Diagnostic and pharmaceutical laboratories need a six-axis table-top robot arm with a two-finger electric gripper, to move bottles and small containers between instruments all day. The laboratory runs the arms itself and pays for their repairs, so its own technician must be able to service one on site. It is a premium product: a stopped line costs more than the arm. We expect to sell 1,000 a year.

The arm stands in a dry room at 5 to 40 °C, behind a guard, under ISO 10218-1. The bench has four M8 threads, 20 mm deep, on 244 x 224 mm. A separate controller supplies 200 V motor power, 24 V and 5 V. Other tools must fit a flange to ISO 9409-1-31.5-4-M5. The gripper must come off by hand without tools. No cable may hang outside between foot and forearm, where it would sweep up glassware. If power fails, the arm must hold its position and the gripper its bottle.

The maker has a general machine shop and an assembly hall, and buys castings, forgings, mouldings, sheet work, gearing, motors, electronics and surface treatment from regional suppliers.

| Need | Target |
|---|---|
| Reach, shoulder axis to wrist centre | 505 mm |
| Load on flange, tooling included, centre 100 mm out | 4 kg |
| Sweep about the upright axis | at least 300° |
| Wrist-centre speed in a level sweep | at least 3 m/s |
| Repeatability at flange | 0.05 mm |
| Gripped object | up to 90 mm wide, 1.5 kg |
| Grip force | at least 35 N |
| Mass with gripper and mounting | at most 40 kg |
| Bench area | at most 340 x 340 mm |
| Position kept without power | 6 months |
| Any motor changed on site | within one shift |
| Internal cables, two-shift work | 1 year |

**Design reasoning**

**What full stretch asks of each joint**

I split the 505 mm into a lower arm of 250 and a forearm of 255, so that the wrist folds back to about 136 mm from the shoulder's axis. The worst static case is the arm held level with 4 kg on the flange. The flange lies 105 mm beyond J5 and the load 100 mm further. I estimate 7.5 kg for the lower arm, 2.5 for the elbow, 2.2 for the forearm and 1.3 for the wrist.

- J3: 9.81 x (2.5 x 0.05 + 2.2 x 0.18 + 1.3 x 0.27 + 4 x 0.46) = 27 N m. The drive is rated 32, with 57 at peak.
- J2: the same sum from the shoulder gives about 60 N m, against 87 rated and 204 peak.
- J5: 4 x 9.81 x 0.205, plus the wrist, is about 9 N m against 11. J4 sees the same with the wrist bent square, against 14.
- J6: with the gripper set nearly across its axis, 1.5 kg at 166 mm and about 1 kg of gripper at 65 need 3.1 N m against 3.7.
- J1 carries no weight, only inertia. Stretched out, links and load make about 3.1 kg m², so its 127 N m peak gives 41 rad/s² and full speed in about 0.2 s.

For gearing I weigh planetary heads against strain wave reducers. Three minutes of backlash at 505 mm is 505 x 0.00087 = 0.44 mm, nine times the allowed error. So all six joints get strain wave reducers with crossed-roller output bearings.

**Where the motors go**

The harness must cross every joint inside, and that decides the layout. J2, J3 and J5 each have the reducer on the right and a 6808 bearing on a hollow hub on the left. The harness goes through the hubs, and these three joints are held on both sides.

A housed 400 W servomotor with brake is 98 mm long, and 125 with its shaft. The barrel of the lower arm is 110 wide, so that motor can't lie on the J2 axis. I use a frameless motor, brake and encoder on one shaft behind the reducer: 99 mm over everything but the lead block, with the output end reaching into the right cheek.

The same cartridge on the J3 axis fails. Even the 80 W one of J4 is 83 long, plus 10 for its leads, and the elbow is 88 wide with a harness to pass. So J3's 150 W motor lies across the lower arm and drives a flat reducer by a toothed belt. J5 does likewise in the forearm. J1's 400 W motor stands in the rear of the base and turns a hollow reducer input by belt, 64:40 x 50 = 80:1. The belts need no grease, and slots in the motor plates tension them.

J4 and J6 are cartridges with hollow shafts. J4's cable tube is 16 mm outside and 15 inside, for a 13 mm bundle.

At J2's peak the wave generator pushes its shaft with 2 x 204 / 0.0635 x 0.07 x tan 20° = 164 N. A screwed retainer therefore clamps the front bearing's outer ring, and a nut clamps the parts on the shaft. The rear bearing slides against a wave spring. J3, J4 and J6 follow the same scheme.

J1, J2 and J3 have steel stop blocks with urethane bumpers, and J5 a hardened 6 mm dowel in a groove. J4 and J6 have no hard stop, so the controller alone keeps them in range. The J2 block takes 204 / 0.048 = 4.3 kN at peak torque. After a crash at full speed the stops are replaced. That they hold in one isn't shown: stretched out, J1 brings 3.1 x 7.4² / 2 = 85 J to two bumpers that meet and give 1 mm each. Before release the blocks and their screws must be worked out for that, or the bumpers need more travel.

**Pieces at a thousand a year**

Base, shoulder, lower arm, elbow, forearm and wrist are closed shapes with rooms inside. Milling them from solid would waste most of the block, and die-casting tools for six large pieces are hard to repay at this volume. I have them sand cast in A356 round cores and mill only seats and seams. That asks for 1.5° of draft, and 1.5 to 4 mm of stock on most milled faces.

The covers are ABS, injection moulded, 2.2 mm thick, with sunk screws. They have no gaskets, since the room is dry. Bearing carriers, the lifting eye and most gripper pieces are milled from 6061, housings and retainers turned from it. Shafts are C45, with ground seats. The stop blocks are 42CrMo4.

The bench threads lie far outside the base's 150 mm foot, so a 10 mm steel plate of 300 x 305 bridges them and takes the four M10 foot bolts. It weighs 7.1 kg.

I buy motors, reducers, bearings, belts, seals, valves, plugs and the fingertip sensors.

**The hand**

An air cylinder would lose its grip with the air. I use a 24 V gear motor with an M5 lead screw that locks itself. Its nut swings two levers, and each lever forms a parallelogram with a second link, so that the pads stay upright. The weakest grip is on thin work: 0.3 N m gives about 580 N at the nut with friction of 0.15, and 580 / 2 x 9 / 55 = 47 N at each pad. After pivot losses I count on 40.

The changer draws the gripper up by a sprung wedge of 8° under a stud. Two springs give 21 N, hence 21 / (tan 16.5° + 0.15) = 47 N of clamping. A button frees it against 28 N. A round and a diamond pin locate the gripper with 0.01 mm of play.

**Harness, assembly and service**

The bundle starts at 16 mm and thins out as its branches leave. Clips, and a rubber grip in the wrist, hold it on each side of J1 to J5, so that it twists only between them. Past J6 one thin cable ends in the flange socket. The motors of J2 to J6 end in keyed plugs under covers. Every link up to the forearm has its own earth screw, and J6's lead earths the wrist. Three AA cells (not drawn) on a hatch in the base keep the turn counts.

Assembly runs upward. The J1 reducer goes under the shoulder, then the shoulder onto the base, and the J1 motor in from below. Each cartridge is built on the bench. The lower arm, its left carrier already pressed in, slides onto the right cheek, and both are screwed to the shoulder; then come elbow, forearm, wrist and flange, then harness, covers and lifting eye, and last the changer and gripper.

Service is uneven. J3 and J5 motors come out from under the right cover of their link, but their plugs are reached from under the left one. J1 needs the base lifted off its plate. The J2 cartridge needs the lower arm taken off the shoulder, J4's the wrist and then the forearm taken off, and J6's the flange drum. That is the price of slim joints. Off its plate the arm still weighs 35.3 - 7.1 = 28 kg, and each motor takes along the brake that holds the links beyond it. So a lifting eye stands on the elbow under two M4 screws, and a hoist takes the weight before the foot or a motor is unscrewed. The arm puts 28 x 9.81 / 2 = 137 N on each screw, where 5 mm of thread in A356 holds some 3 kN. With the lower arm upright and the forearm level, I estimate the eye within 15 mm of the plumb line through the arm's centre of mass and 300 above it, so the base comes up about 3° askew at most. The arm is then laid on its side on a padded bench before anyone reaches for the J1 motor. For J2 and J3 a second sling, under the forearm, keeps the links from tipping; from J2 on they weigh 13.5 kg. Forearm and wrist, 3.5 kg together, are held by hand.

**Against the brief**

- Reach: met, 250 + 255 = 505 mm.
- 4 kg on the flange: met on holding torque at every joint; J3 and J6 are tightest, at 83 % of their ratings.
- Sweep: met, 340°.
- Speed: met, 425°/s x 0.505 m = 3.7 m/s.
- Repeatability: to be tested.
- Object width: met, with 100 mm between the pads, but a round 90 mm bottle clears the gripper's head by under 1 mm, and only with the gripper square to it.
- Object of 1.5 kg: to be tested. Held level it puts about 3.8 N m on the changer, while the preload resists only 47 N x 33.5 mm = 1.6. Beyond that the locked wedge carries the load and the faces may part slightly. Keeping them shut takes 3.8 / 0.0335 = 113 N, so the latch needs stronger springs, or the gap must be worked out. At the pads, friction of 1.5 x 9.81 / (2 x 40) = 0.18 holds the object at rest; the acceleration it allows is still to be calculated.
- Grip force: met by calculation, 40 N.
- Mass: met, 35.3 kg estimated.
- Bench area: met for the plate, 300 x 305 mm. The limit leaves 57 mm behind the connector panel; whether the plugs and their cables fit there must be checked on the chosen types.
- Position memory: met. Six encoders at 45 µA use 1.2 Ah in six months, about half of what AA cells hold.
- Motor change within a shift: to be tested, J2 and J4 first.
- Cable life: missed by these figures, and my main worry. J1 and J2 twist the harness by about 460° a metre, J3 to J5 by 1,000 to 1,100° and J6 its thin cable by about 1,950°, where jacketed torsion cable is good for 180 to 360. There is no room for more length, so the cores lie loose in greased sleeves and the harness counts as a wear part. Before release the buyer must accept a change more often than once a year, at an interval set by a twist test, or the joints must grow to take a longer harness: for 360° a metre, about 1.3 times the length at J1 and J2, three times at J3 to J5 and over five times at J6. The model still has the joints and harness at their present size.
- Holding without power: met for the grip, by the self-locking screw: its thread rises 3.3°, and friction of 0.15 holds up to 8.5°. The spring-closed brakes on all six joints are to be tested; J2's must hold 60 / 100 = 0.6 N m.
- No outside cable from foot to forearm: met. One lead loops outside at the hand.
- Gripper off by hand: met, by the button, once its plug is pulled.
- Bench threads and tool flange: met. The screws go 15 mm into the bench.
- Supply: met, with 200 V motors, 24 V brakes, valves and gripper, and 5 V encoders.
- Dry room, 5 to 40 °C: dry use met; heat to be tested.
- ISO 10218-1: to be assessed together with the controller.

One more thin margin is the wrist. Only four M4 screws fit its J5 hub; they hold about 35 N m by friction against a peak of 33. On an estimated preload that isn't enough to call it safe: the joint must be calculated for the chosen screw grade, with its 3 mm dowel, or the controller must cap J5's peak.

design.py (build123d, millimetres) builds the pieces and their assembly, and ends with product, the parts list, where each made piece names the folder of its shop programs. Its other words: bodies: what moves as one, the first standing still; joins: how the copies of a body hold; joints: a tree, each at 0 in the pose drawn; stops: copies that meet at the end of a range; loops: pins that close a linkage; couples: gears, screws, belts and cables; springs: their two ends; cables: drawn only; order: each copy with the way it comes from, and how far; show: about six seconds of the product at work; stands: false if it is held, hung or bolted down; mounted: what a wall, door or bench holds; yearly: how many are made in a year; spec: the ratings, loads, sizes and flows of such a product; drives: what moves each axis; tools: tool points with their payload. Part 1 of 6:

FILE: design.py
"""Six-axis table-top arm of 505 mm reach and 4 kg payload, with a two-finger electric gripper."""

import math
from bisect import bisect
from collections import namedtuple
from functools import cache
from itertools import accumulate

from build123d import *


# ---------------------------------------------------------------- axes and pose
PLATE_T, TABLE_SCREW_L = 10, 25
BENCH_TOP = TABLE_SCREW_L - PLATE_T  # z = 0 lies at the tips of the table screws, which go so far into the bench
J2_HEIGHT, ARM_LENGTH, ELBOW_OFFSET, FOREARM_LENGTH = 345, 250, 10, 255
J1_SEAM, J4_SEAM, SEAM_GAP = 182, 115, 1
POSE = dict(J1=-2, J2=15, J3=106, J4=0, J5=59, J6=2)  # from the arm standing straight up, forward positive
RANGE = dict(J1=(-170, 170), J2=(-120, 120), J3=(-120, 151), J4=(-270, 270), J5=(-120, 120), J6=(-360, 360))
TILT_DROP, GRIPPER_DIP = 152, 24

# Each link is drawn in its own frame: x across the robot, -y forward, z up.
BASE = Pos(0, 0, BENCH_TOP + PLATE_T)
SHOULDER = BASE * Pos(0, 0, J2_HEIGHT) * Rot(0, 0, POSE["J1"])
ARM = SHOULDER * Rot(POSE["J2"], 0, 0)
ELBOW = ARM * Pos(0, 0, ARM_LENGTH) * Rot(POSE["J3"] - 90, 0, 0)
FOREARM = ELBOW * Pos(0, -FOREARM_LENGTH, ELBOW_OFFSET)
WRIST = FOREARM * Rot(POSE["J5"] - 90, 0, 0)
HAND = WRIST * Rot(0, 0, POSE["J6"])
GRIPPER = HAND * Pos(0, 0, -TILT_DROP) * Rot(GRIPPER_DIP, 0, 0)

# ---------------------------------------------------------------- outer shape
# Side views are lines drawn taut round circles (y, z, radius); a negative radius is a hollow.
DRAFT, STOCK, COVER_WALL = 1.5, 2, 2.2
GATE_RELIEF_W, GATE_RELIEF_DEPTH = 12, 1  # room in a seat for the vestige of the gate under a cover's rim, whichever way round it goes on
PLATE_W, PLATE_FRONT, PLATE_BACK = 300, -135, 170
PLATE_CHAMFER = 0.5
BASE_TOP = J1_SEAM - SEAM_GAP
BASE_DRUM = [(73, -6), (75, 26), (80, 70), (83.5, 128), (85, BASE_TOP + 6)]  # radius, height
FOOT, FOOT_T, FOOT_BOLT, WASHER_T = 150, 13.5, 64, 1.6
BOX_HALF, BOX_BACK, BOX_TOP = 64, 145, 158
SHOULDER_FOOT = J1_SEAM - J2_HEIGHT
CHEEK_IN, CHEEK_OUT, CHEEK_R = 56, 90, 60
SHOULDER_ROWS = [  # height, half width, half depth, fullness
    (-170, 84.5, 85.5, 2), (-141, 87, 81.5, 2.15), (-115, 88, 73, 2.55), (-90, 89, 64.5, 3.5),
    (-60, CHEEK_OUT, 60.5, 6), (-30, CHEEK_OUT, CHEEK_R, 10), (0, CHEEK_OUT, CHEEK_R, 11)]
SADDLE = [(-110, -133, 22), (-50, -116, -20), (-18, -162, -70), (130, -160, 22), (130, 80, 22), (-110, 80, 22)]
SADDLE_FILLET, CHEEK_LEDGE = 18, -150
DISC_R, DISC_SEAT, DISC_GAP = 52, 80, 0.3
SHOULDER_PAD, ELBOW_PAD, PAD_PITCH = (14, -138), -32, 20
BARREL_HALF, BARREL_R = CHEEK_IN - SEAM_GAP, 59.5
ARM_IN, ARM_SEAM, ARM_OUT, ARM_TIP_R = 45, 64, 79, 44
ARM_BACK, ARM_FRONT, ARM_HEEL = (-80, 150, 150), (-90, 148, -90), (34, 130, 35)
ARM_WEB = [(0, 0, 55), (55.5, 143, 13), (25, 155, 14), (13, 157, 11), (-38, 120, -40), (-44, 80, -35)]
ARM_HOLLOW, ARM_HEEL_DROP, ARM_BLEND = 2, 28, 28
ELBOW_HALF, ELBOW_R, ELBOW_EDGE = ARM_IN - SEAM_GAP, 47, 14
FOREARM_TOP, FOREARM_BELLY, FOREARM_BACK = 38.5, -43.5, FOREARM_LENGTH - J4_SEAM - SEAM_GAP
FORK_IN, FORK_SEAM, FORK_OUT, FORK_R, FORK_ROOT = 23, 34, 49, 43, 65
FORK_CROWN_R, FORK_CROWN = 28, 1
WRIST_HALF, WRIST_R, WRIST_NECK, WRIST_FOOT, WRIST_EDGE = FORK_IN - SEAM_GAP, 44.5, 32, 44, 5
DRUM_D, DRUM_SEAM, FLANGE_D, FLANGE_FOOT = 62, 72, 69, 97
DRUM_FLAT, DRUM_LEDGE = 28, -56
SOCKET_TURN, SOCKET_FLAT, SOCKET_LEVEL = 28, 30, -93


# ---------------------------------------------------------------- sketch helpers
def polar(radius, degrees, centre=(0, 0)):
    return centre[0] + radius * math.cos(math.radians(degrees)), centre[1] + radius * math.sin(math.radians(degrees))


def arcs_round(circles):
    """Start, middle and end of each arc of a line drawn taut, anticlockwise, round circles (u, v, radius); a negative radius is a hollow."""
    leaving = [math.degrees(math.atan2(v2 - v1, u2 - u1) - math.acos((r1 - r2) / math.hypot(u2 - u1, v2 - v1)))
               for (u1, v1, r1), (u2, v2, r2) in zip(circles, [*circles[1:], circles[0]])]
    arcs = []
    for (u, v, r), start, end in zip(circles, [leaving[-1], *leaving], leaving):
        sweep = (end - start) % 360 if r > 0 else -((start - end) % 360)
        arcs.append([polar(r, start + sweep * share, (u, v)) for share in (0, 0.5, 1)])
    return arcs


def inset(circles, by):
    return [(u, v, r - by) for u, v, r in circles]


def outline(circles):
    """The face inside that line."""
    arcs = arcs_round(circles)
    with BuildSketch(mode=Mode.PRIVATE) as sketch:
        with BuildLine():
            for arc, following in zip(arcs, [*arcs[1:], arcs[0]]):
                ThreePointArc(*arc)
                Line(arc[2], following[0])
        make_face()
    return sketch.face()


def box_round(u0, u1, v0, v1, r):
    return [(u0 + r, v0 + r, r), (u1 - r, v0 + r, r), (u1 - r, v1 - r, r), (u0 + r, v1 - r, r)]


def bent_bar(radius, width, start, end):
    """A round-ended bar along an arc about the origin."""
    ends = [(*polar(radius + 0.01, turn), width / 2) for turn in (start, end)]
    return [ends[0], (0, 0, radius + width / 2), ends[1], (0, 0, width / 2 - radius)]


def turn_by(degrees, spots, centre=(0, 0)):
    """Spots or circles turned about the origin, which then moves to centre."""
    return [(*polar(v, degrees + 90, polar(u, degrees, centre)), *radius) for u, v, *radius in spots]


def side_view(x, circles):
    return Plane.YZ.offset(x) * outline(circles)


def crown(height, edge, wall=0):
    """Height and inset of the sections through a cover's rounded edge, outside or one wall further in."""
    turns = [math.radians(a) for a in (0, 15, 30, 45, 60, 72, 82)]
    return [((height - wall) * math.sin(t) / math.sin(turns[-1]), wall + (edge - wall) * (1 - math.cos(t)) + 0.04 * height * math.sin(t)) for t in turns]


def full_half(z, half_x, half_y, fullness):
    """Half of a superellipse at height z, from +x over to -x; a full one narrows a little toward its ends, for draft."""
    turns = [k * math.pi / 400 for k in range(401)]
    fine = [Vector(math.copysign(half_x * abs(math.cos(t)) ** (2 / fullness), math.cos(t)), half_y * round(math.sin(t), 12) ** (2 / fullness), z) for t in turns]
    fine = [Vector(p.X, p.Y * (1 - 0.035 * min(fullness - 2, 1) * (p.X / half_x) ** 2), z) for p in fine]
    run = [0, *accumulate((b - a).length for a, b in zip(fine, fine[1:]))]
    step = run[-1] / 20
    spots = [(bisect(run, step * k) - 1, step * k) for k in range(1, 20)]
    points = [fine[0], *(fine[i] + (fine[i + 1] - fine[i]) * ((s - run[i]) / (run[i + 1] - run[i])) for i, s in spots), fine[-1]]
    ways = [Vector(0, math.copysign(step, half_y) * way, 0) for way in (1, -1)]
    return Edge.make_spline(points, ways, parameters=list(range(21)), scale=False)


# ---------------------------------------------------------------- features that the machines cut
# A side is "+X" ... "-Z"; a spot on it is (y, z), (x, z) or (x, y); a level is the third coordinate.
Cut = namedtuple("Cut", "name kind side level spots d depth fine", defaults=[0])  # fine: the pitch of a fine thread
Round = namedtuple("Round", "start outside inside", defaults=[()])  # steps (diameter, up to z) of a turned piece
PITCH = {2: 0.4, 2.5: 0.45, 3: 0.5, 4: 0.7, 5: 0.8, 6: 1, 8: 1.25, 10: 1.5}
CLEAR = {2: 2.4, 2.5: 2.9, 3: 3.4, 4: 4.5, 5: 5.5, 6: 6.6, 8: 9, 10: 11}
HEAD = {2: 3.8, 2.5: 4.5, 3: 5.5, 4: 7, 5: 8.5, 6: 10, 8: 13, 10: 16}
KEY = {2: 1.5, 2.5: 2, 3: 2.5, 4: 3, 5: 4, 6: 5, 8: 6, 10: 8}
LEAD_IN, EDGE, TAP_RUNOUT, DRILL_POINT, SUNK_HEAD = 0.5, 0.3, 2.5, 140, 2.24
STANDING = (Align.CENTER, Align.CENTER, Align.MIN)
HANGING = (Align.CENTER, Align.CENTER, Align.MAX)


def point(side, level, spot=(0, 0)):
    u, v = spot
    return Vector(*{"X": (level, u, v), "Y": (u, level, v), "Z": (u, v, level)}[side[1]])


def sign(side):
    return int(side[0] + "1")


def on(side, level, spot=(0, 0)):
    """A place on that side with z pointing out of it, and x along the spot's first coordinate."""
    return Plane(point(side, level, spot), point(side, 0, (1, 0)), point(side, sign(side))).location


def circle_of(pcd, count, first=0, centre=(0, 0)):
    return [polar(pcd / 2, first + 360 * k / count, centre) for k in range(count)]


def corners(du, dv, centre=(0, 0)):
    return [(centre[0] + a * du, centre[1] + b * dv) for a, b in ((1, 1), (-1, 1), (-1, -1), (1, -1))]


def faced(name, side, level, u0, u1, v0, v1, stock=4):
    return Cut(name, "face", side, level + sign(side) * stock, box_round(u0, u1, v0, v1, 1), 0, stock)


def drilled(d, depth):
    return [(d / 2, -depth), (0, -depth - d / 2 / math.tan(math.radians(DRILL_POINT / 2)))]


def pitch_of(c):
    return c.fine or PITCH.get(c.d, 0)


def tool_of(c):
    """What one cut takes away."""
    r, core = c.d / 2, c.d - pitch_of(c)
    with BuildPart() as tool:
        if c.kind in ("face", "pocket"):
            plane = Plane(point(c.side, c.level), point(c.side, 0, (1, 0)), point(c.side, -1 if "Y" in c.side else 1))
            extrude(plane * outline(c.spots), amount=c.depth, dir=point(c.side, -sign(c.side)))
        else:
            section = {
                "drill": [(r, 0), *drilled(c.d, c.depth)],
                "ream": [(r, 0), (r, -c.depth), (r - 0.1, -c.depth), *drilled(c.d - 0.2, c.depth + 0.6)],
                "tap": [(r, 0), (r, -c.depth), (core / 2, -c.depth), *drilled(core, c.depth + TAP_RUNOUT * (c.d - core))],
                "seat": [(r + LEAD_IN, 0), (r, -LEAD_IN), (r, -c.depth), (0, -c.depth)],
                "sink": [(r, 0), (0, -r)],
            }.get(c.kind, [(r, 0), (r, -c.depth), (0, -c.depth)])  # "bore" and "spot" have a flat floor
            with BuildSketch(Plane.XZ):
                Polygon(*section[::-1], (0, 0), align=None)
            revolve(axis=Axis.Z)
    return [tool.solid()] if c.kind in ("face", "pocket") else [on(c.side, c.level, s) * tool.solid() for s in c.spots]


def cut(*cuts):
    add([tool for c in cuts for tool in tool_of(c)], mode=Mode.SUBTRACT)


def contour(start, steps, way):
    """Points (radius, z) along the outside (way 1) or the bore (way -1) of a turned piece, every proud edge chamfered."""
    points, radii = [], [None, *(d / 2 for d, _ in steps), None]
    for k, (z0, z1) in enumerate(zip([start, *(z for _, z in steps)], (z for _, z in steps))):
        before, r, after = radii[k:k + 3]
        points += [(r - way * EDGE, z0), (r, z0 + EDGE)] if before is None or (r - before) * way > 2 * EDGE else [(r, z0)]
        points += [(r, z1 - EDGE), (r - way * EDGE, z1)] if after is None or (r - after) * way > 2 * EDGE else [(r, z1)]
    return points


def half_section(shape):
    inside = contour(shape.start, shape.inside, -1) if shape.inside else [(0, shape.start), (0, shape.outside[-1][1])]
    with BuildSketch(Plane.XZ, mode=Mode.PRIVATE) as sketch:
        Polygon(*contour(shape.start, shape.outside, 1), *inside[::-1], align=None)
    return sketch.sketch.face()


def ring(outside, inside, z0, z1, mode=Mode.ADD):
    with BuildSketch(Plane.XY.offset(z0), mode=Mode.PRIVATE) as sketch:
        Circle(outside / 2)
        if inside:
            Circle(inside / 2, mode=Mode.SUBTRACT)
    extrude(sketch.sketch, amount=z1 - z0, mode=mode)


def block(x0, x1, y0, y1, z0, z1, mode=Mode.ADD):
    add(Solid.make_box(x1 - x0, y1 - y0, z1 - z0, Plane((x0, y0, z0))), mode=mode)


def drafted(x, circles, to, taper=DRAFT, mode=Mode.ADD, both=False):
    """A side view drawn out along x with draft."""
    face = side_view(x, circles)
    extrude(face if to > x else -face, amount=abs(to - x), taper=taper, both=both, mode=mode)


def sector(x0, x1, r0, r1, start, end, mode=Mode.ADD):
    """Part of a ring round the x axis, between two angles from +y."""
    with BuildSketch(Plane.XY.rotated((start, 0, 0)), mode=Mode.PRIVATE) as section:
        Polygon((x0, r0), (x1, r0), (x1, r1), (x0, r1), align=None)
    revolve(section.sketch, Axis.X, end - start, mode=mode)


# ---------------------------------------------------------------- drives
# Strain wave reducers with crossed-roller bearings: z = 0 at the back of the flange, the hub toward +z.
# Gear sizes and ratios are standard; their cases are made to the robot maker's order, with 4.5 mm or more round the hub for the bearing.
# Those of J1 and J5 carry their belt-driven input in two ball bearings of their own, behind lip seals.
Reducer = namedtuple("Reducer", "size ratio outside flange body length hub cam cam_start cam_end pilot bore ring_pcd ring_m ring_n hub_pcd hub_m hub_n dowel grams")
REDUCER = dict(
    J1=Reducer(25, 50, 110, 17, 94, 36, 85, 61, 2, 14, 90, 0, 102, 4, 12, 77, 4, 12, 4, 2300),
    J2=Reducer(25, 100, 107, 10, 86, 36, 66, 61, 1, 13, 67, 0, 96, 5, 10, 42, 6, 8, 4, 1500),
    J3=Reducer(20, 100, 70, 11, 60, 30, 45, 48, 1, 11, 54, 16, 63, 3, 12, 34, 5, 6, 4, 650),
    J4=Reducer(17, 80, 66, 16, 52, 27, 38, 41, 1, 7.5, 46, 16, 59, 3, 10, 29, 4, 6, 4, 500),
    J5=Reducer(17, 100, 64, 6.5, 48, 21, 36, 41, 5.5, 10.5, 18, 0, 58, 3, 8, 27, 4, 6, 3, 340),
    J6=Reducer(14, 50, 55, 10, 43, 24, 31, 33, 1, 7.5, 38, 5, 49, 3, 8, 25, 3, 6, 3, 330))
R1, R2, R3, R4, R5, R6 = REDUCER.values()
PILOT, SPIGOT, SPIGOT_RECESS, ORING_CORD, ORING_GLAND = 2, 2.8, 3, 1.5, 1.2  # hubs enter by PILOT; the O-ring lies in the reducer's flange
DOWEL_LENGTH = {3: 8, 4: 10, 6: 16}
BEARING = {"6808": (40, 52, 7), "6704": (20, 27, 4), "6803": (17, 26, 5), "6800": (10, 19, 5), "688": (8, 16, 5)}  # bore, outside, width
SEAL_SIZE = {40: (47, 4), 22: (28, 4), 20: (26, 4), 16: (22, 3), 12: (18, 3), 10: (14, 3), 8: (12, 3), 5: (9, 2)}  # lip seals by their shaft: outside, width
HUB_D, SUPPORT_D, SUPPORT_W = BEARING["6808"]
SEAT_FIT, FLOAT_FIT, SHAFT_FIT = -0.006, 0.02, 0.004  # bearing seats K7, G7 and k5
PIN_FIT, PIN_SLIP = -0.02, 0.02  # holes that dowel pins are pressed and pushed into

# The input shafts of J2, J3, J4 and J6 are located both ways by their front bearing, whose outer ring a screwed retainer clamps on a lip.
# A nut clamps wave generator, spacer sleeve and inner ring against the shaft's shoulder. The other bearing slides against a wave spring.
Nose = namedtuple("Nose", "bearing front sleeve retainer pcd screw screw_l pitch nut nut_t")  # front: the z of the bearing's front face
NOSE = dict(
    J2=Nose("6803", -5, 20, 44, 35, 3, 10, 1, 28, 5),
    J3=Nose("6800", -2.9, 12, 36, 27, 3, 8, 0.75, 18, 4),
    J4=Nose("6704", -5, 22, 40, 34, 2, 10, 0.75, 27, 3.5),
    J6=Nose("688", -4, 10, 28, 21.5, 2, 10, 0.5, 14, 3))
RING_PROUD, LIP_T, LIP_STEP, J3_COLLAR, J3_FAR_BEARING = 0.1, 1, 2.5, 12, "688"

# J2, J4 and J6 are cartridges: a frameless motor, brake and encoder on one shaft behind the reducer.
# The rim of the stator's stack lies on a ledge; its potted end turns stand out at both ends, COIL_GAP clear of all metal.
# The brake disc floats on a square of the shaft, with SQUARE_PLAY across the flats.
Cartridge = namedtuple("Cartridge", "watts stator stack end_turns ledge rotor can flange bearing floor bore square brake screw lead block grams")
CARTRIDGE = dict(
    J2=Cartridge(400, 76, 20, 4, 1.5, 47, 82, 8, NOSE["J2"].bearing, -11, 0, 15, 60, 3, 1.5, (14, 10), 1050),
    J4=Cartridge(80, 46, 16, 3, 1, 29, 51, 7, NOSE["J4"].bearing, -10, 17, 19, 38, 2, 1, (11, 8), 240),
    J6=Cartridge(50, 32, 12, 3, 0.5, 20, 37, 19, NOSE["J6"].bearing, -10, 5.5, 7.2, 26, 2, 1, (9, 8), 100))
K2, K4, K6 = CARTRIDGE.values()
HOLLOW = [joint for joint, k in CARTRIDGE.items() if k.bore]
COIL_GAP, CAP_T, WAVE_SPRING_H, WAVE_SPRING_SET, BRAKE_T, ENCODER_T, SHAFT_FLAT = 1.5, 6, 1.2, 0.4, 9, 6, 0.4
DISC_MIDDLE, DISC_T, SQUARE_PLAY, LEAD_BLOCK_H, LEAD_BLOCK_FOOT = -2.6, 3.6, 0.2, 10, 1

# J1, J3 and J5 have housed servomotors: z = 0 at the flange, the shaft toward +z.
# Flanges, pilots and shaft diameters are standard; bodies and shafts are shortened to order
Servo = namedtuple("Servo", "watts rpm square stator brake encoder round pilot pcd screw shaft shaft_length grams")
SERVO = dict(
    J1=Servo(400, 6500, 60, 48, 28, 22, 54, 50, 70, 5, 14, 27, 1600),
    J3=Servo(150, 7500, 40, 50, 24, 18, 38, 30, 46, 3, 8, 17.5, 800),
    J5=Servo(50, 6500, 40, 32, 20, 16, 38, 30, 46, 3, 8, 17, 520))
S1, S3, S5 = SERVO.values()

# Each drives its reducer by a 3GT belt on stock pulleys, which needs no grease; slots in the motor's plate tension it.
Belt = namedtuple("Belt", "length width teeth bores set_screw")  # teeth and bores: at the reducer, at the motor
BELT = dict(J1=Belt(282, 12, (64, 40), (38, S1.shaft), 4), J3=Belt(339, 9, (32, 28), (8, S3.shaft), 3), J5=Belt(270, 6, (28, 28), (8, S5.shaft), 3))
BELT_PITCH, BELT_CORD, BELT_BACK, GROOVE_R, GROOVE_DEPTH = 3, 0.38, 1.26, 0.95, 1.14
RIM_T, RIM_HEIGHT, SET_SCREW_L, KEY_W, KEY_L, KEYWAY_DEPTH = 0.8, 2, 5, 5, 10, 2.3


def pulley_r(teeth):
    return teeth * BELT_PITCH / math.tau - BELT_CORD


def pulley_w(joint):
    return BELT[joint].width + 2


def pulley_foot(joint):
    return SERVO[joint].shaft_length - pulley_w(joint)


def belt_span(joint):
    large, small = BELT[joint].teeth
    free = BELT[joint].length - (large + small) * BELT_PITCH / 2
    return (free + math.sqrt(free ** 2 - 8 * (pulley_r(large) - pulley_r(small)) ** 2)) / 4


# The end stops of J1, J2 and J3 are steel blocks: z = 0 on top of the foot, the nose at radius r on +x, so many degrees to each side.
# A urethane bumper touches first; after a millimetre the nose itself lands. The encoders are zeroed against them.
Stop = namedtuple("Stop", "r width nose foot height bumper_z screw pitch")
STOP = dict(J1=Stop(65.5, 15, 4, 5, 11, 6, 5, 26), J2=Stop(R2.ring_pcd / 2, 9.4, 10, 5, 15, 10.5, 5, 0), J3=Stop(34.5, 8, 12, 4, 7.5, 4, 4, 24))
BUMPER_D, BUMPER_L, BUMPER_PROUD = 5, 3.5, 1
OVERRUN = dict(J2=2, J3=2.3, J5=0.5)  # each stop's groove ends so many degrees past the range, before links, covers or plugs meet
J5_STOP_R, J5_STOP_D, J5_GROOVE_PLAY = 34, 6, 0.5  # the stop of J5 is a dowel, pressed flush into the left fork tip


def stop_screws(s):
    return [(s.r, way * s.pitch / 2) for way in (-1, 1)]


def stop_foot(s, play=0):
    return [(*spot, s.width / 2 + play) for spot in stop_screws(s)]


# Where the drives lie in their links
J1_BACK, J1_DECK, J1_DECK_UNDER, J1_MOTOR_FACE, J1_PLATE_T = 204, 170, 159, 121, 8
J1_MOTOR_Y, J1_INPUT_BORE, J1_NECK_D, J1_NECK_END = belt_span("J1"), 29, 60, 55
J1_FLOOR, J1_POSTS, J1_PULLEY = J1_BACK - J2_HEIGHT, corners(37, 11, (0, 49)), J1_BACK - J1_MOTOR_FACE - S1.shaft_length
J2_BACK, J3_BACK, J4_BACK, J5_BACK, J6_BACK = 35, 52, -91, 34.5, -63
INPUT_BEARINGS = dict(J1=(26, 43), J5=(0.3, 12.5))
STOP_TURN = dict(base=-90, shoulder=90, J2=90, J3=-60)  # where each block stands in its link
J3_AT, J4_AT = (0, ARM_LENGTH), (0, ELBOW_OFFSET)
BELT_TURN = dict(J1=-90, J3=-73.7, J5=-8.7)  # from each axis toward its motor
J3_MOTOR, J3_MOTOR_FACE = polar(belt_span("J3"), BELT_TURN["J3"], J3_AT), 58
J5_MOTOR, J5_MOTOR_FACE = polar(belt_span("J5"), BELT_TURN["J5"]), 29
CARRIER_T, BELT_PLATE_T = 7, 3
J2_EARTH, J3_EARTH, ELBOW_EARTH, FOREARM_EARTH = (32, -61), (30, 200), (20, 0), (57, -10)  # earth screws
BUNDLE, CLIP_FOOT, CLIP_W = dict(Large=16, Middle=13, Small=8), 1.6, 9  # the harness thins out as its cables leave it
CLIP_REACH, CLIP_HEIGHT = ({size: d / 2 + more for size, d in BUNDLE.items()} for more in (6, CLIP_FOOT + 0.2))
J1_CLIP, J2_CLIPS, J2_LEAD_CLIP, J3_CLIP, ELBOW_CLIP, J6_LEAD_CLIP = (34, 66), [(0, -90), (0, -40)], (-41, -9), (38, 168), (-13, -13), (44, 17)
ELBOW_POST, ELBOW_POST_L = polar(CLIP_REACH["Middle"], 0, ELBOW_CLIP), 25
# Every motor is plugged in right under a cover: J3 and J5 by angled plugs on their rear ends, the cartridges by flying leads that end at twin sockets.
PLUG_SIZE, PLUG_NOSE, PLUG_IN, PLUG_OUT, ANGLED_OUT, ANGLED_EXIT = (9.5, 8), dict(power=(8, 5.5), encoder=(6.5, 6.5)), 7, 9, 13, 9.5
TWIN_SIZE, TWIN_PITCH, TWIN_EAR, TWIN_EAR_T, SERVO_PORT = (22, 16, 10), 11, 15, 2, 14
J2_SOCKET, J4_SOCKET, J6_SOCKET = (-41, -43), (-5, -4.5), (82, 17.5)
SEAT = dict(  # each reducer's frame in the link that carries its flange
    J1=SHOULDER * on("-Z", J1_FLOOR), J2=ARM * on("+X", J2_BACK), J3=ARM * on("-X", J3_BACK, J3_AT),
    J4=ELBOW * on("-Y", J4_BACK, J4_AT) * Rot(0, 0, 180), J5=FOREARM * on("-X", J5_BACK), J6=WRIST * on("-Z", J6_BACK))
OUTPUT = dict(  # and in the link that is screwed to its hub
    J1=BASE * on("-Z", J1_BACK), J2=SHOULDER * on("+X", J2_BACK), J3=ELBOW * on("-X", J3_BACK),
    J4=ELBOW * on("-Y", J4_BACK, J4_AT), J5=WRIST * on("-X", J5_BACK), J6=HAND * Rot(0, 0, SOCKET_TURN) * on("-Z", J6_BACK))
MOTOR = dict(
    J1=BASE * Pos(0, J1_MOTOR_Y, J1_MOTOR_FACE), J3=ARM * on("+X", J3_MOTOR_FACE, J3_MOTOR) * Rot(0, 0, 180),
    J5=FOREARM * on("+X", J5_MOTOR_FACE, J5_MOTOR) * Rot(0, 0, -90))


def ring_spots(r, centre=(0, 0)):
    return circle_of(r.ring_pcd, r.ring_n, 22.5 * (r is R5), centre)


def hub_spots(r):
    return circle_of(r.hub_pcd, r.hub_n)


def hub_dowel(r):
    """Where a dowel clocks the next link on the hub, between the second screw and the third."""
    return [polar(r.hub_pcd / 2, 1.5 * 360 / r.hub_n)]


def dowel_fit(pressed):
    """Play and spare depth of a hub dowel's hole. It is pressed into the hub; at J5, whose reducer comes sealed and can't be backed, into the wrist."""
    return (PIN_FIT, 0) if pressed else (PIN_SLIP, 0.5)


def hub_dowel_hole(r, side, level):
    fit, spare = dowel_fit(pressed=r is R5)
    return Cut("HUB DOWEL", "ream", side, level, hub_dowel(r), r.dowel + fit, DOWEL_LENGTH[r.dowel] / 2 + spare)


def bench_spots(r):
    """Two flange screws hold a cartridge together on the bench."""
    return ring_spots(r)[::r.ring_n // 2]


def link_spots(r, centre=(0, 0)):
    """The others run on into the link."""
    return [s for k, s in enumerate(ring_spots(r, centre)) if k % (r.ring_n // 2)]


def shaft_d(joint):
    return BEARING[NOSE[joint].bearing][0]


def shaft_shoulder(joint):
    return NOSE[joint].front - BEARING[NOSE[joint].bearing][2]


def retainer_spots(joint, centre=(0, 0)):
    return circle_of(NOSE[joint].pcd, 3, 0, centre)


def stator_front(k):
    return k.floor - COIL_GAP - k.end_turns


def cap_front(k):
    return stator_front(k) - k.stack - k.end_turns - COIL_GAP


def encoder_back(k):
    return cap_front(k) - CAP_T - BRAKE_T - ENCODER_T


def brake_spots(k):
    return circle_of(k.brake - 2 * k.screw, 4, 45)


def lead_y(k):
    return -(k.brake + k.stator) / 4 + 0.2


# ---------------------------------------------------------------- base
TABLE_BOLTS = corners(122, 112, (0, 15))
SPARE_HOLES = [(x * s, y) for x, y in ((82, -77), (82, -58), (84, -39), (82, 71), (82, 87), (82, 119)) for s in (1, -1)]
CORNER_HOLES = [(x, y) for x, y, _ in box_round(-PLATE_W / 2, PLATE_W / 2, PLATE_FRONT, PLATE_BACK, 6)]
FOOT_BOLTS, FOOT_DOWELS = corners(FOOT_BOLT, FOOT_BOLT), [(66, 0), (-66, 0)]  # a round pin locates the foot and a diamond pin clocks it
BOTTOM_HALF, BOTTOM_FRONT, BOTTOM_BACK, BOTTOM_RECESS, BOTTOM_T = 56, -60, 130, 4, 1.5
BOTTOM_SCREWS = [(x, y) for x in (-51, 51) for y in (-25, 35, 108)]
PANEL_HALF, PANEL_LOW, PANEL_HIGH, PANEL_T = 61, 8, 151, 3
PANEL_SCREWS, PANEL_WINDOW = [(x, z) for x in (-55.5, 55.5) for z in (18, 60, 146)], (-47, 47, 21, 139)
GASKET_T, GASKET_RECESS, GASKET_EDGE = 1.5, 1, inset(box_round(*PANEL_WINDOW, 3), -5)  # the panel seats on metal and squeezes the foam by a third
MAIN_SOCKET, SIGNAL_SOCKET, AIR_INLET, EARTH_STUD, BATTERY_AT = (22, 43), (-16, 35), (-37, 47), (-16, 58), (0, 104)
HATCH_WINDOW, HATCH_SCREWS, HATCH_T = (-46, 46, 70, 138), corners(55.5, 20, BATTERY_AT), 2  # the cells come out on this hatch
BATTERY_BOARD, BATTERY_HOLES, BATTERY_PLUG, BOARD_T, STANDOFF_L = (90, 66), corners(41, 29), (38, -17), 1.6, 8
MAIN_SOCKET_PITCH, MAIN_SOCKET_D = 19.85, 41  # MIL-DTL-5015 box receptacle, shell 28
CELLS = [(-4, y) for y in (19, 0, -19)]  # holders for AA cells on the battery board
TOOLING_HOLES = [(-38, -38), (38, -38), (-17, 66), (17, 66)]  # they hold the base on the mill
PLATE_CUTS = [
    Cut("FOOT BOLTS", "tap", "+Z", 0, FOOT_BOLTS, 10, PLATE_T + 3),
    Cut("SPARE PATTERNS", "tap", "+Z", 0, SPARE_HOLES, 6, PLATE_T + 2),
    Cut("FOOT DOWELS", "ream", "+Z", 0, FOOT_DOWELS, 6 + PIN_FIT, PLATE_T + 1),
    Cut("CORNER HOLES", "drill", "+Z", 0, CORNER_HOLES, 4, PLATE_T + 1),
    Cut("TABLE BOLTS", "drill", "+Z", 0, TABLE_BOLTS, CLEAR[8], PLATE_T + 1),
    Cut("COUNTERSINKS", "sink", "+Z", 0, TABLE_BOLTS, 18, 9)]
BASE_CUTS = [
    faced("MOUNTING FACE", "-Z", 0, -80, 80, -82, 152),
    Cut("BOTTOM PLATE RECESS", "pocket", "-Z", 0, box_round(-BOTTOM_HALF, BOTTOM_HALF, BOTTOM_FRONT, BOTTOM_BACK, 14), 0, BOTTOM_RECESS),
    Cut("BOTTOM PLATE SCREWS", "tap", "-Z", BOTTOM_RECESS, BOTTOM_SCREWS, 4, 8),
    Cut("FOOT DOWELS", "ream", "-Z", 0, FOOT_DOWELS, 6.02, 7),
    Cut("SEATS UNDER THE DECK", "spot", "-Z", J1_DECK_UNDER - 3, [*hub_spots(R1), *J1_POSTS], 13, 3),
    faced("J1 SEAM", "+Z", BASE_TOP, -88, 88, -88, 88),
    Cut("DECK", "bore", "+Z", J1_DECK + 3, [(0, 0)], 150, 3),
    Cut("REDUCER PILOT", "seat", "+Z", J1_DECK, [(0, 0)], R1.hub + 0.04, PILOT),
    Cut("WAY FOR THE PULLEY", "bore", "+Z", J1_DECK - PILOT, [(0, 0)], 68, 12),
    Cut("REDUCER SCREWS", "drill", "+Z", J1_DECK - PILOT, hub_spots(R1), CLEAR[R1.hub_m], 10),
    Cut("TOOLING HOLES", "drill", "+Z", J1_DECK, TOOLING_HOLES, CLEAR[6], 14),
    hub_dowel_hole(R1, "+Z", J1_DECK - PILOT),
    Cut("MOTOR POSTS", "tap", "+Z", J1_DECK, J1_POSTS, 5, 14),
    Cut("STOP POCKET", "pocket", "+Z", J1_DECK, turn_by(STOP_TURN["base"], stop_foot(STOP["J1"], 0.03)), 0, STOP["J1"].foot),
    Cut("STOP SCREWS", "tap", "+Z", J1_DECK - STOP["J1"].foot, turn_by(STOP_TURN["base"], stop_screws(STOP["J1"])), 5, 9.5),
    Cut("FOOT BOLTS", "drill", "-Z", 0, FOOT_BOLTS, CLEAR[10], FOOT_T + 3),
    *(Cut("BOLT SEATS", "pocket", side, sign(side) * (FOOT / 2 + 1), box_round(y - 14, y + 14, FOOT_T, FOOT_T + 9, 4.2), 0, 21.3)
      for side in ("+X", "-X") for y in (-FOOT_BOLT - 0.7, FOOT_BOLT + 0.7)),
    faced("PANEL FACE", "+Y", BOX_BACK, -66, 66, -2, 162),
    Cut("GASKET RECESS", "pocket", "+Y", BOX_BACK, GASKET_EDGE, 0, GASKET_RECESS),
    Cut("PANEL AND HATCH SCREWS", "tap", "+Y", BOX_BACK, PANEL_SCREWS + HATCH_SCREWS, 4, 6.2)]

# ---------------------------------------------------------------- shoulder
J2_CARRIER_SCREWS = [(-38, -138), (38, -138), (-28, -112), (24, -114)]
J2_CARRIER_DOWELS, J2_WINDOW = [(-40, -124), (38, -125)], (-14, 14, -128, -103)
DISC_SCREWS, LEFT_CHEEK_SCREWS = circle_of(88, 3, 90), [(-38, -98), (38, -98), (-30, 30), (30, 30)]
CHEEK_VENT = Cut("VENT", "drill", "-Y", -CHEEK_R - 4, [(-60.5, -95)], 4, 10)
HEEL_HOLLOW_R, HEEL_HOLLOW_PAST = 34, 1  # in the back of the left cheek cover, so many degrees past the J2 stop
J2_HUB_FACE = J2_BACK + R2.length
SHOULDER_CUTS = [
    faced("J1 SEAM", "-Z", SHOULDER_FOOT, -88, 88, -88, 88),
    Cut("ROOM FOR THE J1 REDUCER", "bore", "-Z", SHOULDER_FOOT, [(0, 0)], R1.outside + 1, J1_FLOOR - SHOULDER_FOOT),
    Cut("J1 PILOT", "seat", "-Z", J1_FLOOR, [(0, 0)], R1.pilot + 0.04, SPIGOT_RECESS),
    Cut("SLEEVE FLANGE", "seat", "-Z", J1_FLOOR + SPIGOT_RECESS, [(0, 0)], 36, 2),
    Cut("CABLE WAY", "bore", "-Z", J1_FLOOR + SPIGOT_RECESS + 2, [(0, 0)], 26, 7),
    Cut("J1 REDUCER SCREWS", "tap", "-Z", J1_FLOOR, ring_spots(R1), R1.ring_m, 9.2),
    Cut("STOP POCKET", "pocket", "-Z", SHOULDER_FOOT, turn_by(STOP_TURN["shoulder"], stop_foot(STOP["J1"], 0.03)), 0, STOP["J1"].foot),
    Cut("STOP SCREWS", "tap", "-Z", SHOULDER_FOOT + STOP["J1"].foot, turn_by(STOP_TURN["shoulder"], stop_screws(STOP["J1"])), 5, 8.5),
    Cut("CARRIER FACE", "pocket", "-X", -CHEEK_IN - 3, box_round(-84, 84, CHEEK_LEDGE, -82, 11), 0, 3),
    Cut("COVER LEDGE", "pocket", "-X", -CHEEK_OUT, box_round(-84, 84, CHEEK_LEDGE, CHEEK_LEDGE + 24, 11), 0, CHEEK_OUT - CHEEK_IN),
    Cut("CARRIER SCREWS", "tap", "-X", -CHEEK_IN, J2_CARRIER_SCREWS, 5, 11),
    Cut("CARRIER DOWELS", "ream", "-X", -CHEEK_IN, J2_CARRIER_DOWELS, 4 + PIN_FIT, 5),
    Cut("INNER CHEEK", "bore", "-X", CHEEK_IN - 3, [(0, 0)], 2 * CHEEK_R + 2, 3),
    Cut("J2 PILOT", "fit", "-X", J2_HUB_FACE - 3, [(0, 0)], R2.hub + 0.04, 3),
    hub_dowel_hole(R2, "-X", J2_HUB_FACE),
    Cut("DISC SEAT", "bore", "+X", CHEEK_OUT + 1, [(0, 0)], 2 * (DISC_R + DISC_GAP), CHEEK_OUT + 1 - DISC_SEAT),
    Cut("GATE RELIEFS", "spot", "+X", DISC_SEAT, circle_of(2 * DISC_R + DISC_GAP - GATE_RELIEF_W, len(DISC_SCREWS), -90), GATE_RELIEF_W, GATE_RELIEF_DEPTH),
    Cut("J2 HUB SCREWS", "drill", "+X", DISC_SEAT, hub_spots(R2), CLEAR[R2.hub_m], 10),
    Cut("DISC SCREWS", "tap", "+X", DISC_SEAT, DISC_SCREWS, 3, 7),
    faced("USER PAD", "+X", CHEEK_OUT, SHOULDER_PAD[0] - 22, SHOULDER_PAD[0] + 22, SHOULDER_PAD[1] - 12, SHOULDER_PAD[1] + 12, 2),
    Cut("USER PAD THREADS", "tap", "+X", CHEEK_OUT, circle_of(PAD_PITCH, 2, 0, SHOULDER_PAD), 4, 6)]

# ---------------------------------------------------------------- lower arm
RIGHT_ARM_SCREWS = [(-36, 256), (33, 266), (-5.5, 191), (52.5, 202), (7, 133), (61, 133)]
LEFT_ARM_SCREWS = [(0, 282), (41, 212), (-2, 205), (13, 138), (55, 138)]
J3_CARRIER_SCREWS, J3_CARRIER_DOWELS = corners(14.5, 14, (35, 137)), [(35, 127), (35, 155)]
ARM_WINDOW = [(34, 88, 15), (48, 96, 9), (49, 104, 8), (20, 104, 8), (20, 96, 9)]  # for the harness, and for fingers on the plugs of the J3 motor
BELT_PLATE_SCREWS = corners(13.5, 4.5, (2, -35.5))  # beside the spans of both belts
ARM_BULKHEAD = J2_BACK - K2.flange - 12  # the back of the ring that the J2 cartridge is screwed to
ARM_CUTS = [
    faced("COVER SEAM", "+X", ARM_SEAM, -48, 74, 84, 298),
    Cut("RIGHT END OF THE BARREL", "bore", "+X", BARREL_HALF + 4, [(0, 0)], 2 * CHEEK_R + 2, 4),
    Cut("J2 CARTRIDGE", "seat", "+X", BARREL_HALF, [(0, 0)], R2.outside + 0.06, BARREL_HALF - J2_BACK + K2.flange),
    Cut("J2 SCREWS", "tap", "+X", J2_BACK - K2.flange, link_spots(R2), R2.ring_m, 14),
    Cut("MOTOR PLATE RECESS", "pocket", "+X", ARM_SEAM, box_round(J3_MOTOR[0] - 22, J3_MOTOR[0] + 22, J3_MOTOR[1] - 23, J3_MOTOR[1] + 49, 7), 0, ARM_SEAM - J3_MOTOR_FACE),
    Cut("WAY FOR THE J3 MOTOR", "pocket", "+X", J3_MOTOR_FACE, box_round(J3_MOTOR[0] - 21, J3_MOTOR[0] + 21, J3_MOTOR[1] - 22, J3_MOTOR[1] + 22, 6.5), 0, 15),
    Cut("MOTOR PLATE SCREWS", "tap", "+X", J3_MOTOR_FACE, [(J3_MOTOR[0] - u, J3_MOTOR[1] - v) for u, v in BELT_PLATE_SCREWS], 3, 7),
    Cut("J3 SCREW HEADS", "spot", "+X", ARM_SEAM, ring_spots(R3, J3_AT), 6.5, 3.5),
    Cut("J3 SCREWS", "drill", "+X", ARM_SEAM - 3.5, ring_spots(R3, J3_AT), CLEAR[R3.ring_m], 9),
    Cut("COVER SCREWS", "tap", "+X", ARM_SEAM, RIGHT_ARM_SCREWS, 3, 7),
    Cut("SHAFT SEAL", "seat", "+X", ARM_SEAM, [J3_AT], *SEAL_SIZE[J3_COLLAR]),
    faced("LEFT END OF THE BARREL", "-X", -BARREL_HALF, -60, 60, -60, 60),
    Cut("CARRIER FACE", "pocket", "-X", -ARM_IN - 3, box_round(-50, 84, 58, 182, 11), 0, 3),
    Cut("CARRIER SCREWS", "tap", "-X", -ARM_IN, J3_CARRIER_SCREWS, 5, 11),
    Cut("CARRIER DOWELS", "ream", "-X", -ARM_IN, J3_CARRIER_DOWELS, 4 + PIN_FIT, 5),
    Cut("SUPPORT BEARING", "seat", "-X", -BARREL_HALF, [(0, 0)], SUPPORT_D + SEAT_FIT, SUPPORT_W),
    Cut("INNER CHEEK", "bore", "-X", ARM_IN - 3, [J3_AT], 2 * ARM_TIP_R + 2, 3),
    Cut("ROOM FOR THE J3 REDUCER", "bore", "-X", ARM_IN, [J3_AT], R3.outside + 1, J3_BACK - ARM_IN),
    Cut("J3 PILOT", "seat", "-X", J3_BACK, [J3_AT], R3.pilot + 0.04, SPIGOT_RECESS),
    Cut("WAY FOR THE INPUT SHAFT", "spot", "-X", J3_BACK + SPIGOT_RECESS, [J3_AT], 15, 7),
    Cut("INPUT BEARING", "fit", "-X", J3_BACK + SPIGOT_RECESS, [J3_AT], BEARING["6800"][1] + SEAT_FIT, BEARING["6800"][2] - RING_PROUD),
    Cut("RETAINER SCREWS", "tap", "-X", J3_BACK + SPIGOT_RECESS, retainer_spots("J3", J3_AT), NOSE["J3"].screw, 6)]

# ---------------------------------------------------------------- elbow
CAP_SEAT, CAP_HALF_W, CAP_HALF_H, CAP_SCREWS, SERVICE_WINDOW = 36, 27, 28, corners(21, 13.5), (-16, 16, -24, 24)
J3_HUB_FACE, ELBOW_WALL, ELBOW_PAD_FLOOR = J3_BACK - R3.length, 4.5, ELBOW_R - 11
J3_GROOVE_W, J3_GROOVE_CORNER = STOP["J3"].width + 4.4, 2.2


def j3_stop_groove():
    """The groove in the elbow's left hub that the stop's nose runs in, with square ends."""
    s, corner = STOP["J3"], J3_GROOVE_CORNER
    start, end = (STOP_TURN["J3"] + 90 - limit + way * (s.nose + OVERRUN["J3"]) for limit, way in zip(RANGE["J3"][::-1], (-1, 1)))
    inner, outer = s.r - J3_GROOVE_W / 2, s.r + J3_GROOVE_W / 2
    return [*turn_by(start, [(inner + corner, corner, corner), (outer - corner, corner, corner)]), (0, 0, outer),
            *turn_by(end, [(outer - corner, -corner, corner), (inner + corner, -corner, corner)]), (0, 0, -inner)]


ELBOW_CUTS = [
    faced("RIGHT HUB", "+X", ELBOW_HALF, -46, 46, -46, 46),
    Cut("ROOM FOR THE J3 REDUCER", "bore", "+X", ELBOW_HALF, [(0, 0)], R3.body + 3, ELBOW_HALF - J3_HUB_FACE - PILOT),
    Cut("ROOM FOR ITS FLANGE", "bore", "+X", ELBOW_HALF, [(0, 0)], R3.outside + 2, ELBOW_HALF - J3_BACK + R3.flange + 1),
    Cut("J3 PILOT", "seat", "+X", J3_HUB_FACE + PILOT, [(0, 0)], R3.hub + 0.04, PILOT),
    Cut("J3 HUB SCREWS", "drill", "+X", J3_HUB_FACE, hub_spots(R3), CLEAR[R3.hub_m], 9),
    Cut("HARNESS POST", "tap", "+X", J3_HUB_FACE, [ELBOW_POST], 3, 10),
    hub_dowel_hole(R3, "+X", J3_HUB_FACE),
    faced("LEFT HUB", "-X", -ELBOW_HALF, -46, 46, -46, 46),
    Cut("SUPPORT BEARING", "seat", "-X", -ELBOW_HALF, [(0, 0)], SUPPORT_D + SEAT_FIT, SUPPORT_W),
    Cut("SEAT OF THE HUB SCREWS", "spot", "-X", J3_HUB_FACE - 10, [(0, 0)], 44, 3),
    Cut("STOP GROOVE", "pocket", "-X", -ELBOW_HALF, j3_stop_groove(), 0, STOP["J3"].height - 0.5),
    faced("J4 SEAM", "-Y", -J4_SEAM, -46, 46, -38, 52),
    Cut("J4 CARTRIDGE", "seat", "-Y", -J4_SEAM, [J4_AT], R4.outside + 0.06, J4_SEAM + J4_BACK + K4.flange),
    Cut("WAY FOR THE J4 MOTOR", "bore", "-Y", J4_BACK + K4.flange, [J4_AT], K4.can + 1, 13),
    Cut("J4 SCREWS", "tap", "-Y", J4_BACK + K4.flange, link_spots(R4, J4_AT), R4.ring_m, 7.8),
    Cut("CAP RECESS", "pocket", "+Y", ELBOW_R + 1, box_round(-CAP_HALF_W, CAP_HALF_W, -CAP_HALF_H, CAP_HALF_H, 5.5), 0, ELBOW_R + 1 - CAP_SEAT),
    Cut("SERVICE WINDOW", "pocket", "+Y", CAP_SEAT, box_round(*SERVICE_WINDOW, 5.5), 0, 9),
    Cut("GATE RELIEFS", "pocket", "+Y", CAP_SEAT, box_round(-GATE_RELIEF_W / 2, GATE_RELIEF_W / 2, -CAP_HALF_H, CAP_HALF_H, 3.5), 0, GATE_RELIEF_DEPTH),
    Cut("CAP, SOCKET AND EARTH SCREWS", "tap", "+Y", CAP_SEAT, [*CAP_SCREWS, polar(TWIN_EAR, 180, J4_SOCKET), ELBOW_EARTH], 3, 6),
    Cut("SEAT OF THE LIFTING EYE", "pocket", "+Z", ELBOW_R + 2, [(-10, ELBOW_PAD, 8), (10, ELBOW_PAD, 8)], 0, 2.8),
    Cut("LIFTING EYE SCREWS", "tap", "+Z", ELBOW_R - 0.8, circle_of(PAD_PITCH, 2, 0, (0, ELBOW_PAD)), 4, 6)]

# ---------------------------------------------------------------- forearm and wrist
FOREARM_SCREWS = [(-36.6, 0), (19, 35.5), (19, -36.5), (133, 31), (133, -36)]
PORT_PLATE, PORT_SEAT, PORT_T, PORT_SCREWS = (-22, 22, 71, 134), 34, 3, corners(18, 27.5, (0, 102.5))
USER_SOCKET, USER_SOCKET_PITCH, AIR_PORTS = (2, 89), 9.5, [(x, y) for y in (112, 122) for x in (-9.5, 0, 9.5)]
VALVE_SCREWS, VALVE_BOSS = [(-9, 104), (9, 104)], box_round(-14, 14, 107.5, 127, 4)  # the manifold's ports stand in a window of the plate
MANIFOLD_H, VALVE_SIZE, VALVE_SPOTS, VALVE_SUPPLY = 9, (62, 8.5, 14), [(-6, 103), (-6, 112)], (10, 120.5)  # two valves hang across the forearm under it
FOREARM_WINDOW, FOREARM_CLIP, CLIP_BRACKET_T, CLIP_BRACKET_SCREWS = (71, 127.5, -36, 28, 4), (-23, 0.5), 2, [(132.5, z) for z in (-13, 3)]
FORK_WINDOW, PLUG_LIP, FORK_MILLED = 42, 1.5, 53
J4_HUB_FACE, J5_HUB_FACE, J5_BEARING = FOREARM_LENGTH + J4_BACK - R4.length, J5_BACK - R5.length, 32
J5_HUB_SCREWS, WRIST_HUB_SCREWS, WRIST_WALL = hub_spots(R5)[:4], corners(*polar(16.5, 30)), 4.5  # the J6 encoder lies where two more hub screws would
WRIST_SCREW, WRIST_SCREW_SEAT = [(-7, -37)], 1 - WRIST_NECK
J5_GROOVE_DEPTH = DOWEL_LENGTH[J5_STOP_D] - FORK_SEAM + WRIST_HALF + J5_GROOVE_PLAY
J5_GROOVE_ENDS = [90 - limit + way * (OVERRUN["J5"] - math.degrees(J5_GROOVE_PLAY / J5_STOP_R)) for limit, way in zip(RANGE["J5"][::-1], (-1, 1))]

WRIST_FRONT_CUTS = [Cut("SCREW HEAD", "spot", "-Y", WRIST_SCREW_SEAT - 2.5, WRIST_SCREW, 6.5, 2.5), Cut("SCREW", "tap", "-Y", WRIST_SCREW_SEAT, WRIST_SCREW, 3, 6)]
FOREARM_CUTS = [
    faced("RIGHT SEAM", "+X", FORK_SEAM, -46, 144, -46, 46),
    Cut("J5 REDUCER", "seat", "+X", FORK_SEAM, [(0, 0)], R5.outside + 0.04, FORK_SEAM - J5_BACK + R5.flange),
    Cut("WAY FOR ITS BODY", "bore", "+X", J5_BACK - R5.flange, [(0, 0)], R5.body + 0.6, 6),
    Cut("J5 SCREWS", "tap", "+X", J5_BACK - R5.flange, ring_spots(R5), R5.ring_m, 6.5),
    Cut("MOTOR PLATE RECESS", "pocket", "+X", FORK_SEAM, box_round(J5_MOTOR[0] - 49, J5_MOTOR[0] + 23, J5_MOTOR[1] - 22, J5_MOTOR[1] + 22, 7), 0, FORK_SEAM - J5_MOTOR_FACE),
    Cut("WAY FOR THE J5 MOTOR", "pocket", "+X", J5_MOTOR_FACE, box_round(J5_MOTOR[0] - 22, J5_MOTOR[0] + 22, J5_MOTOR[1] - 21, J5_MOTOR[1] + 21, 6.5), 0, 5),
    Cut("MOTOR PLATE SCREWS", "tap", "+X", J5_MOTOR_FACE, [(J5_MOTOR[0] + v, J5_MOTOR[1] - u) for u, v in BELT_PLATE_SCREWS], 3, 7.5),
    Cut("COVER SCREWS", "tap", "+X", FORK_SEAM, FOREARM_SCREWS, 3, 6),
    faced("LEFT SEAM", "-X", -FORK_SEAM, -46, 144, -46, 46),
    Cut("SUPPORT BEARING", "seat", "-X", -FORK_SEAM, [(0, 0)], SUPPORT_D + SEAT_FIT, FORK_SEAM - J5_BEARING + SUPPORT_W),
    Cut("STOP DOWEL", "ream", "-X", -FORK_SEAM, [(J5_STOP_R, 0)], J5_STOP_D + PIN_FIT, FORK_SEAM - FORK_IN + STOCK + 1),
    Cut("COVER, HARNESS AND EARTH SCREWS", "tap", "-X", -FORK_SEAM,
        [*FOREARM_SCREWS, *CLIP_BRACKET_SCREWS, polar(CLIP_REACH["Small"], -90, J6_LEAD_CLIP), polar(TWIN_EAR, 90, J6_SOCKET), FOREARM_EARTH], 3, 6),
    faced("J4 SEAM", "+Y", FOREARM_BACK, -38, 38, -46, 42),
    Cut("J4 PILOT", "seat", "+Y", FOREARM_BACK, [(0, 0)], R4.hub + 0.04, PILOT),
    Cut("CABLE WAY", "spot", "+Y", J4_HUB_FACE, [(0, 0)], 20, 9),
    hub_dowel_hole(R4, "+Y", J4_HUB_FACE),
    Cut("J4 HUB SCREWS", "drill", "+Y", J4_HUB_FACE, hub_spots(R4), CLEAR[R4.hub_m], 9),
    Cut("INSIDE OF THE FORK", "pocket", "-Y", -FORK_R - 1, box_round(-FORK_IN, FORK_IN, -56, 56, 11), 0, FORK_R + 1 + FORK_MILLED),
    Cut("PLUG RECESS", "spot", "-Y", FORK_ROOT - 1, [(0, 0)], FORK_WINDOW + 3, 1 + PLUG_LIP),
    Cut("WINDOW FOR THE DRIVER", "spot", "-Y", FORK_ROOT - 1, [(0, 0)], FORK_WINDOW, 7),
    Cut("SEAT OF THE HUB SCREWS", "spot", "-Y", J4_HUB_FACE - 11, [(0, 0)], FORK_WINDOW, 3),
    Cut("PORT PLATE RECESS", "pocket", "+Z", FORK_R, box_round(*PORT_PLATE, 4.2), 0, FORK_R - PORT_SEAT),
    Cut("PORT WINDOW", "pocket", "+Z", PORT_SEAT, box_round(-15, 15, 76, 129, 4.2), 0, 10),
    Cut("PORT PLATE SCREWS", "tap", "+Z", PORT_SEAT, PORT_SCREWS, 3, 7)]
WRIST_CUTS = [
    faced("RIGHT SIDE", "+X", WRIST_HALF, -48, 48, -50, 48),
    Cut("ROOM FOR THE J5 REDUCER", "bore", "+X", WRIST_HALF, [(0, 0)], R5.body + 1.5, WRIST_HALF - J5_HUB_FACE - PILOT),
    Cut("J5 PILOT", "seat", "+X", J5_HUB_FACE + PILOT, [(0, 0)], R5.hub + 0.04, PILOT),
    Cut("WINDOW BESIDE THE J6 BRAKE", "pocket", "+X", J5_HUB_FACE, box_round(-8, 8, -17, -5, 3.2), 0, 2),
    hub_dowel_hole(R5, "+X", J5_HUB_FACE),
    Cut("J5 HUB SCREWS", "drill", "+X", J5_HUB_FACE, J5_HUB_SCREWS, CLEAR[R5.hub_m], WRIST_WALL + 2),
    faced("LEFT SIDE", "-X", -WRIST_HALF, -48, 48, -50, 48),
    Cut("HUB PILOT", "seat", "-X", -WRIST_HALF, [(0, 0)], HUB_D + 0.04, 1.5),
    Cut("WAYS AND SEATS FOR THE J5 SCREWS", "spot", "-X", -WRIST_HALF, J5_HUB_SCREWS, 7.5, WRIST_HALF + J5_HUB_FACE - WRIST_WALL),
    Cut("HUB SCREWS", "tap", "-X", 1.5 - WRIST_HALF, WRIST_HUB_SCREWS, 3, 8),
    Cut("STOP GROOVE", "pocket", "-X", -WRIST_HALF, bent_bar(J5_STOP_R, J5_STOP_D + 2 * J5_GROOVE_PLAY, *J5_GROOVE_ENDS), 0, J5_GROOVE_DEPTH),
    faced("FOOT", "-Z", -WRIST_FOOT, -25, 25, -36, 36),
    Cut("J6 CARTRIDGE", "seat", "-Z", -WRIST_FOOT, [(0, 0)], K6.can + 0.04, 18.2),
    Cut("J6 SCREWS", "tap", "-Z", -WRIST_FOOT, link_spots(R6), R6.ring_m, 8)]

# ---------------------------------------------------------------- tool flange and gripper
J6_HUB_FACE, TOOL_DISC, TOOL_FACE, ADAPTER_FOOT, CHANGER_FOOT = J6_BACK - R6.length, -101, -105, -113, -128
TOOL_SCREWS, TOOL_DOWEL = circle_of(31.5, 4, 45), [(31.5 / 2, 0)]  # ISO 9409-1-31.5-4-M5
CHANGER_SCREWS, CHANGER_D, SPIGOT_D, BUTTON_LEVEL = circle_of(50, 4, 45), 67, 31.5, -121.5  # ISO 9409-1-50-4-M6
# The changer's latch is a sprung plate with a ground ramp round its window, which wedges under the head of a stud on the gripper and locks itself
# It can go LATCH_RESERVE further, to take up tolerance and wear. A round pin and a diamond pin locate the gripper in hardened bushes
LATCH_T, LATCH_TOP, LATCH_HALF_W, LATCH_WINDOW, LATCH_RAMP = 4, ADAPTER_FOOT - 0.1, 13, 17, 3.2
LATCH_STROKE, LATCH_RESERVE, LATCH_PIN_Y, LATCH_FLOOR = 3, 2, -26, LATCH_TOP - LATCH_T
CLOCK_PIN, DIAMOND_PIN, CLOCK_PIN_D, CLOCK_PIN_NOSE = [(25, 0)], [(-25, 0)], 6, 3  # the round one goes on into the adapter's 6 H7 hole of ISO 9409-1-50-4-M6
CLOCK_PIN_TOP, DIAMOND_PIN_TOP, PIN_BUSH_D, PIN_BUSH_L, CLOCK_PIN_PLAY = ADAPTER_FOOT + 5, ADAPTER_FOOT - 3, 10, 8, 0.01
SPIGOT_TOP, SPIGOT_LAND, SPIGOT_TAPER, SPIGOT_PLAY, ADAPTER_RECESS = LATCH_FLOOR - 0.4, 1.8, 12, 0.08, 4
STUD_NECK, STUD_HEAD, STUD_SUNK, STUD_RAMP, STUD_CONE, STUD_WEDGE = 7, 16, 4, 22, 13.5, 8
BUTTON_BACK, SPRING_D, SPRING_WIRE, SPRING_COILS, SPRING_HOLE = -20.2, 3.5, 0.5, 20, 13
SPRING_FITTED, SPRING_FREE, SPRING_SPOTS = SPRING_HOLE + LATCH_STROKE, 25, [(-4.5, BUTTON_LEVEL), (4.5, BUTTON_LEVEL)]
DISC_PCD, DISC_D, DISC_TOP, FLANGE_SOCKET_SCREWS = 49, 58, -95.5, [(-11, -86), (11, -86)]
DISC_DOWEL = [(0, DISC_PCD / 2)]
DRUM_SCREW, DRUM_SCREW_SEAT = [(-22.5, -89)], -24.5
BODY_HALF, FRAME_HALF_T, HEAD_TOP, BODY_TOP, BODY_BELLY, EAR_OUT, EAR_R = 29, 11, 16, 19, 26, 38, 19
FRAME_FRONT, FRAME_WALL, HEAD_STEP_R, HEAD_BEVEL, BODY_CHAMFER = -66, 4, 44, 2.4, 4
SHELL_SCREWS, BELLY_SCREWS, SHELL_SEAT, TAIL_FRONT, TAIL_BACK, TAIL_T = corners(23, 22, (0, -40)), [(23, -28), (-23, -28)], 15, -14, 4, 2
# Under each ear's cover a countersunk screw locks the tilt: two holes in the ear and two in the frame give 24, 57, 90 (straight) and 123 degrees
TILT_R, EAR_STEPS, FRAME_STEPS = 11.5, (GRIPPER_DIP, 90), (0, -33)
EAR_FACE, EAR_COVER_D, EAR_COVER_T = EAR_OUT + 0.5, 33, 2
EAR_GAP = 0.06  # between each ear and the gripper's body until the tilt screws draw it shut
TILT_SCREWS = [(5, [(0, 0)]), (4, [(-TILT_R, 0)])]
OUTER_PIVOT, INNER_PIVOT, LINK_LENGTH, LINK_R, LINK_HALF_T = (18, -78), (8, -96), 55, 4.75, 10.9
LEVER, KNOB_R, PIN_D, PIN_PLAY, FINGER_HALF_T, PAD_INSET, TIP_REACH = 11, 3, 4, 0.03, 5, 10, 31
TOE_IN = 0.3  # the pads stand parallel once a grip has taken up the play of the pivots
STROKE, BOTTLE_D, TIP_D, TIP_T, SPINDLE_M = 100, 51, 31, 20, 5
OPENING = BOTTLE_D - 0.6  # the rubber pads are squeezed onto the bottle
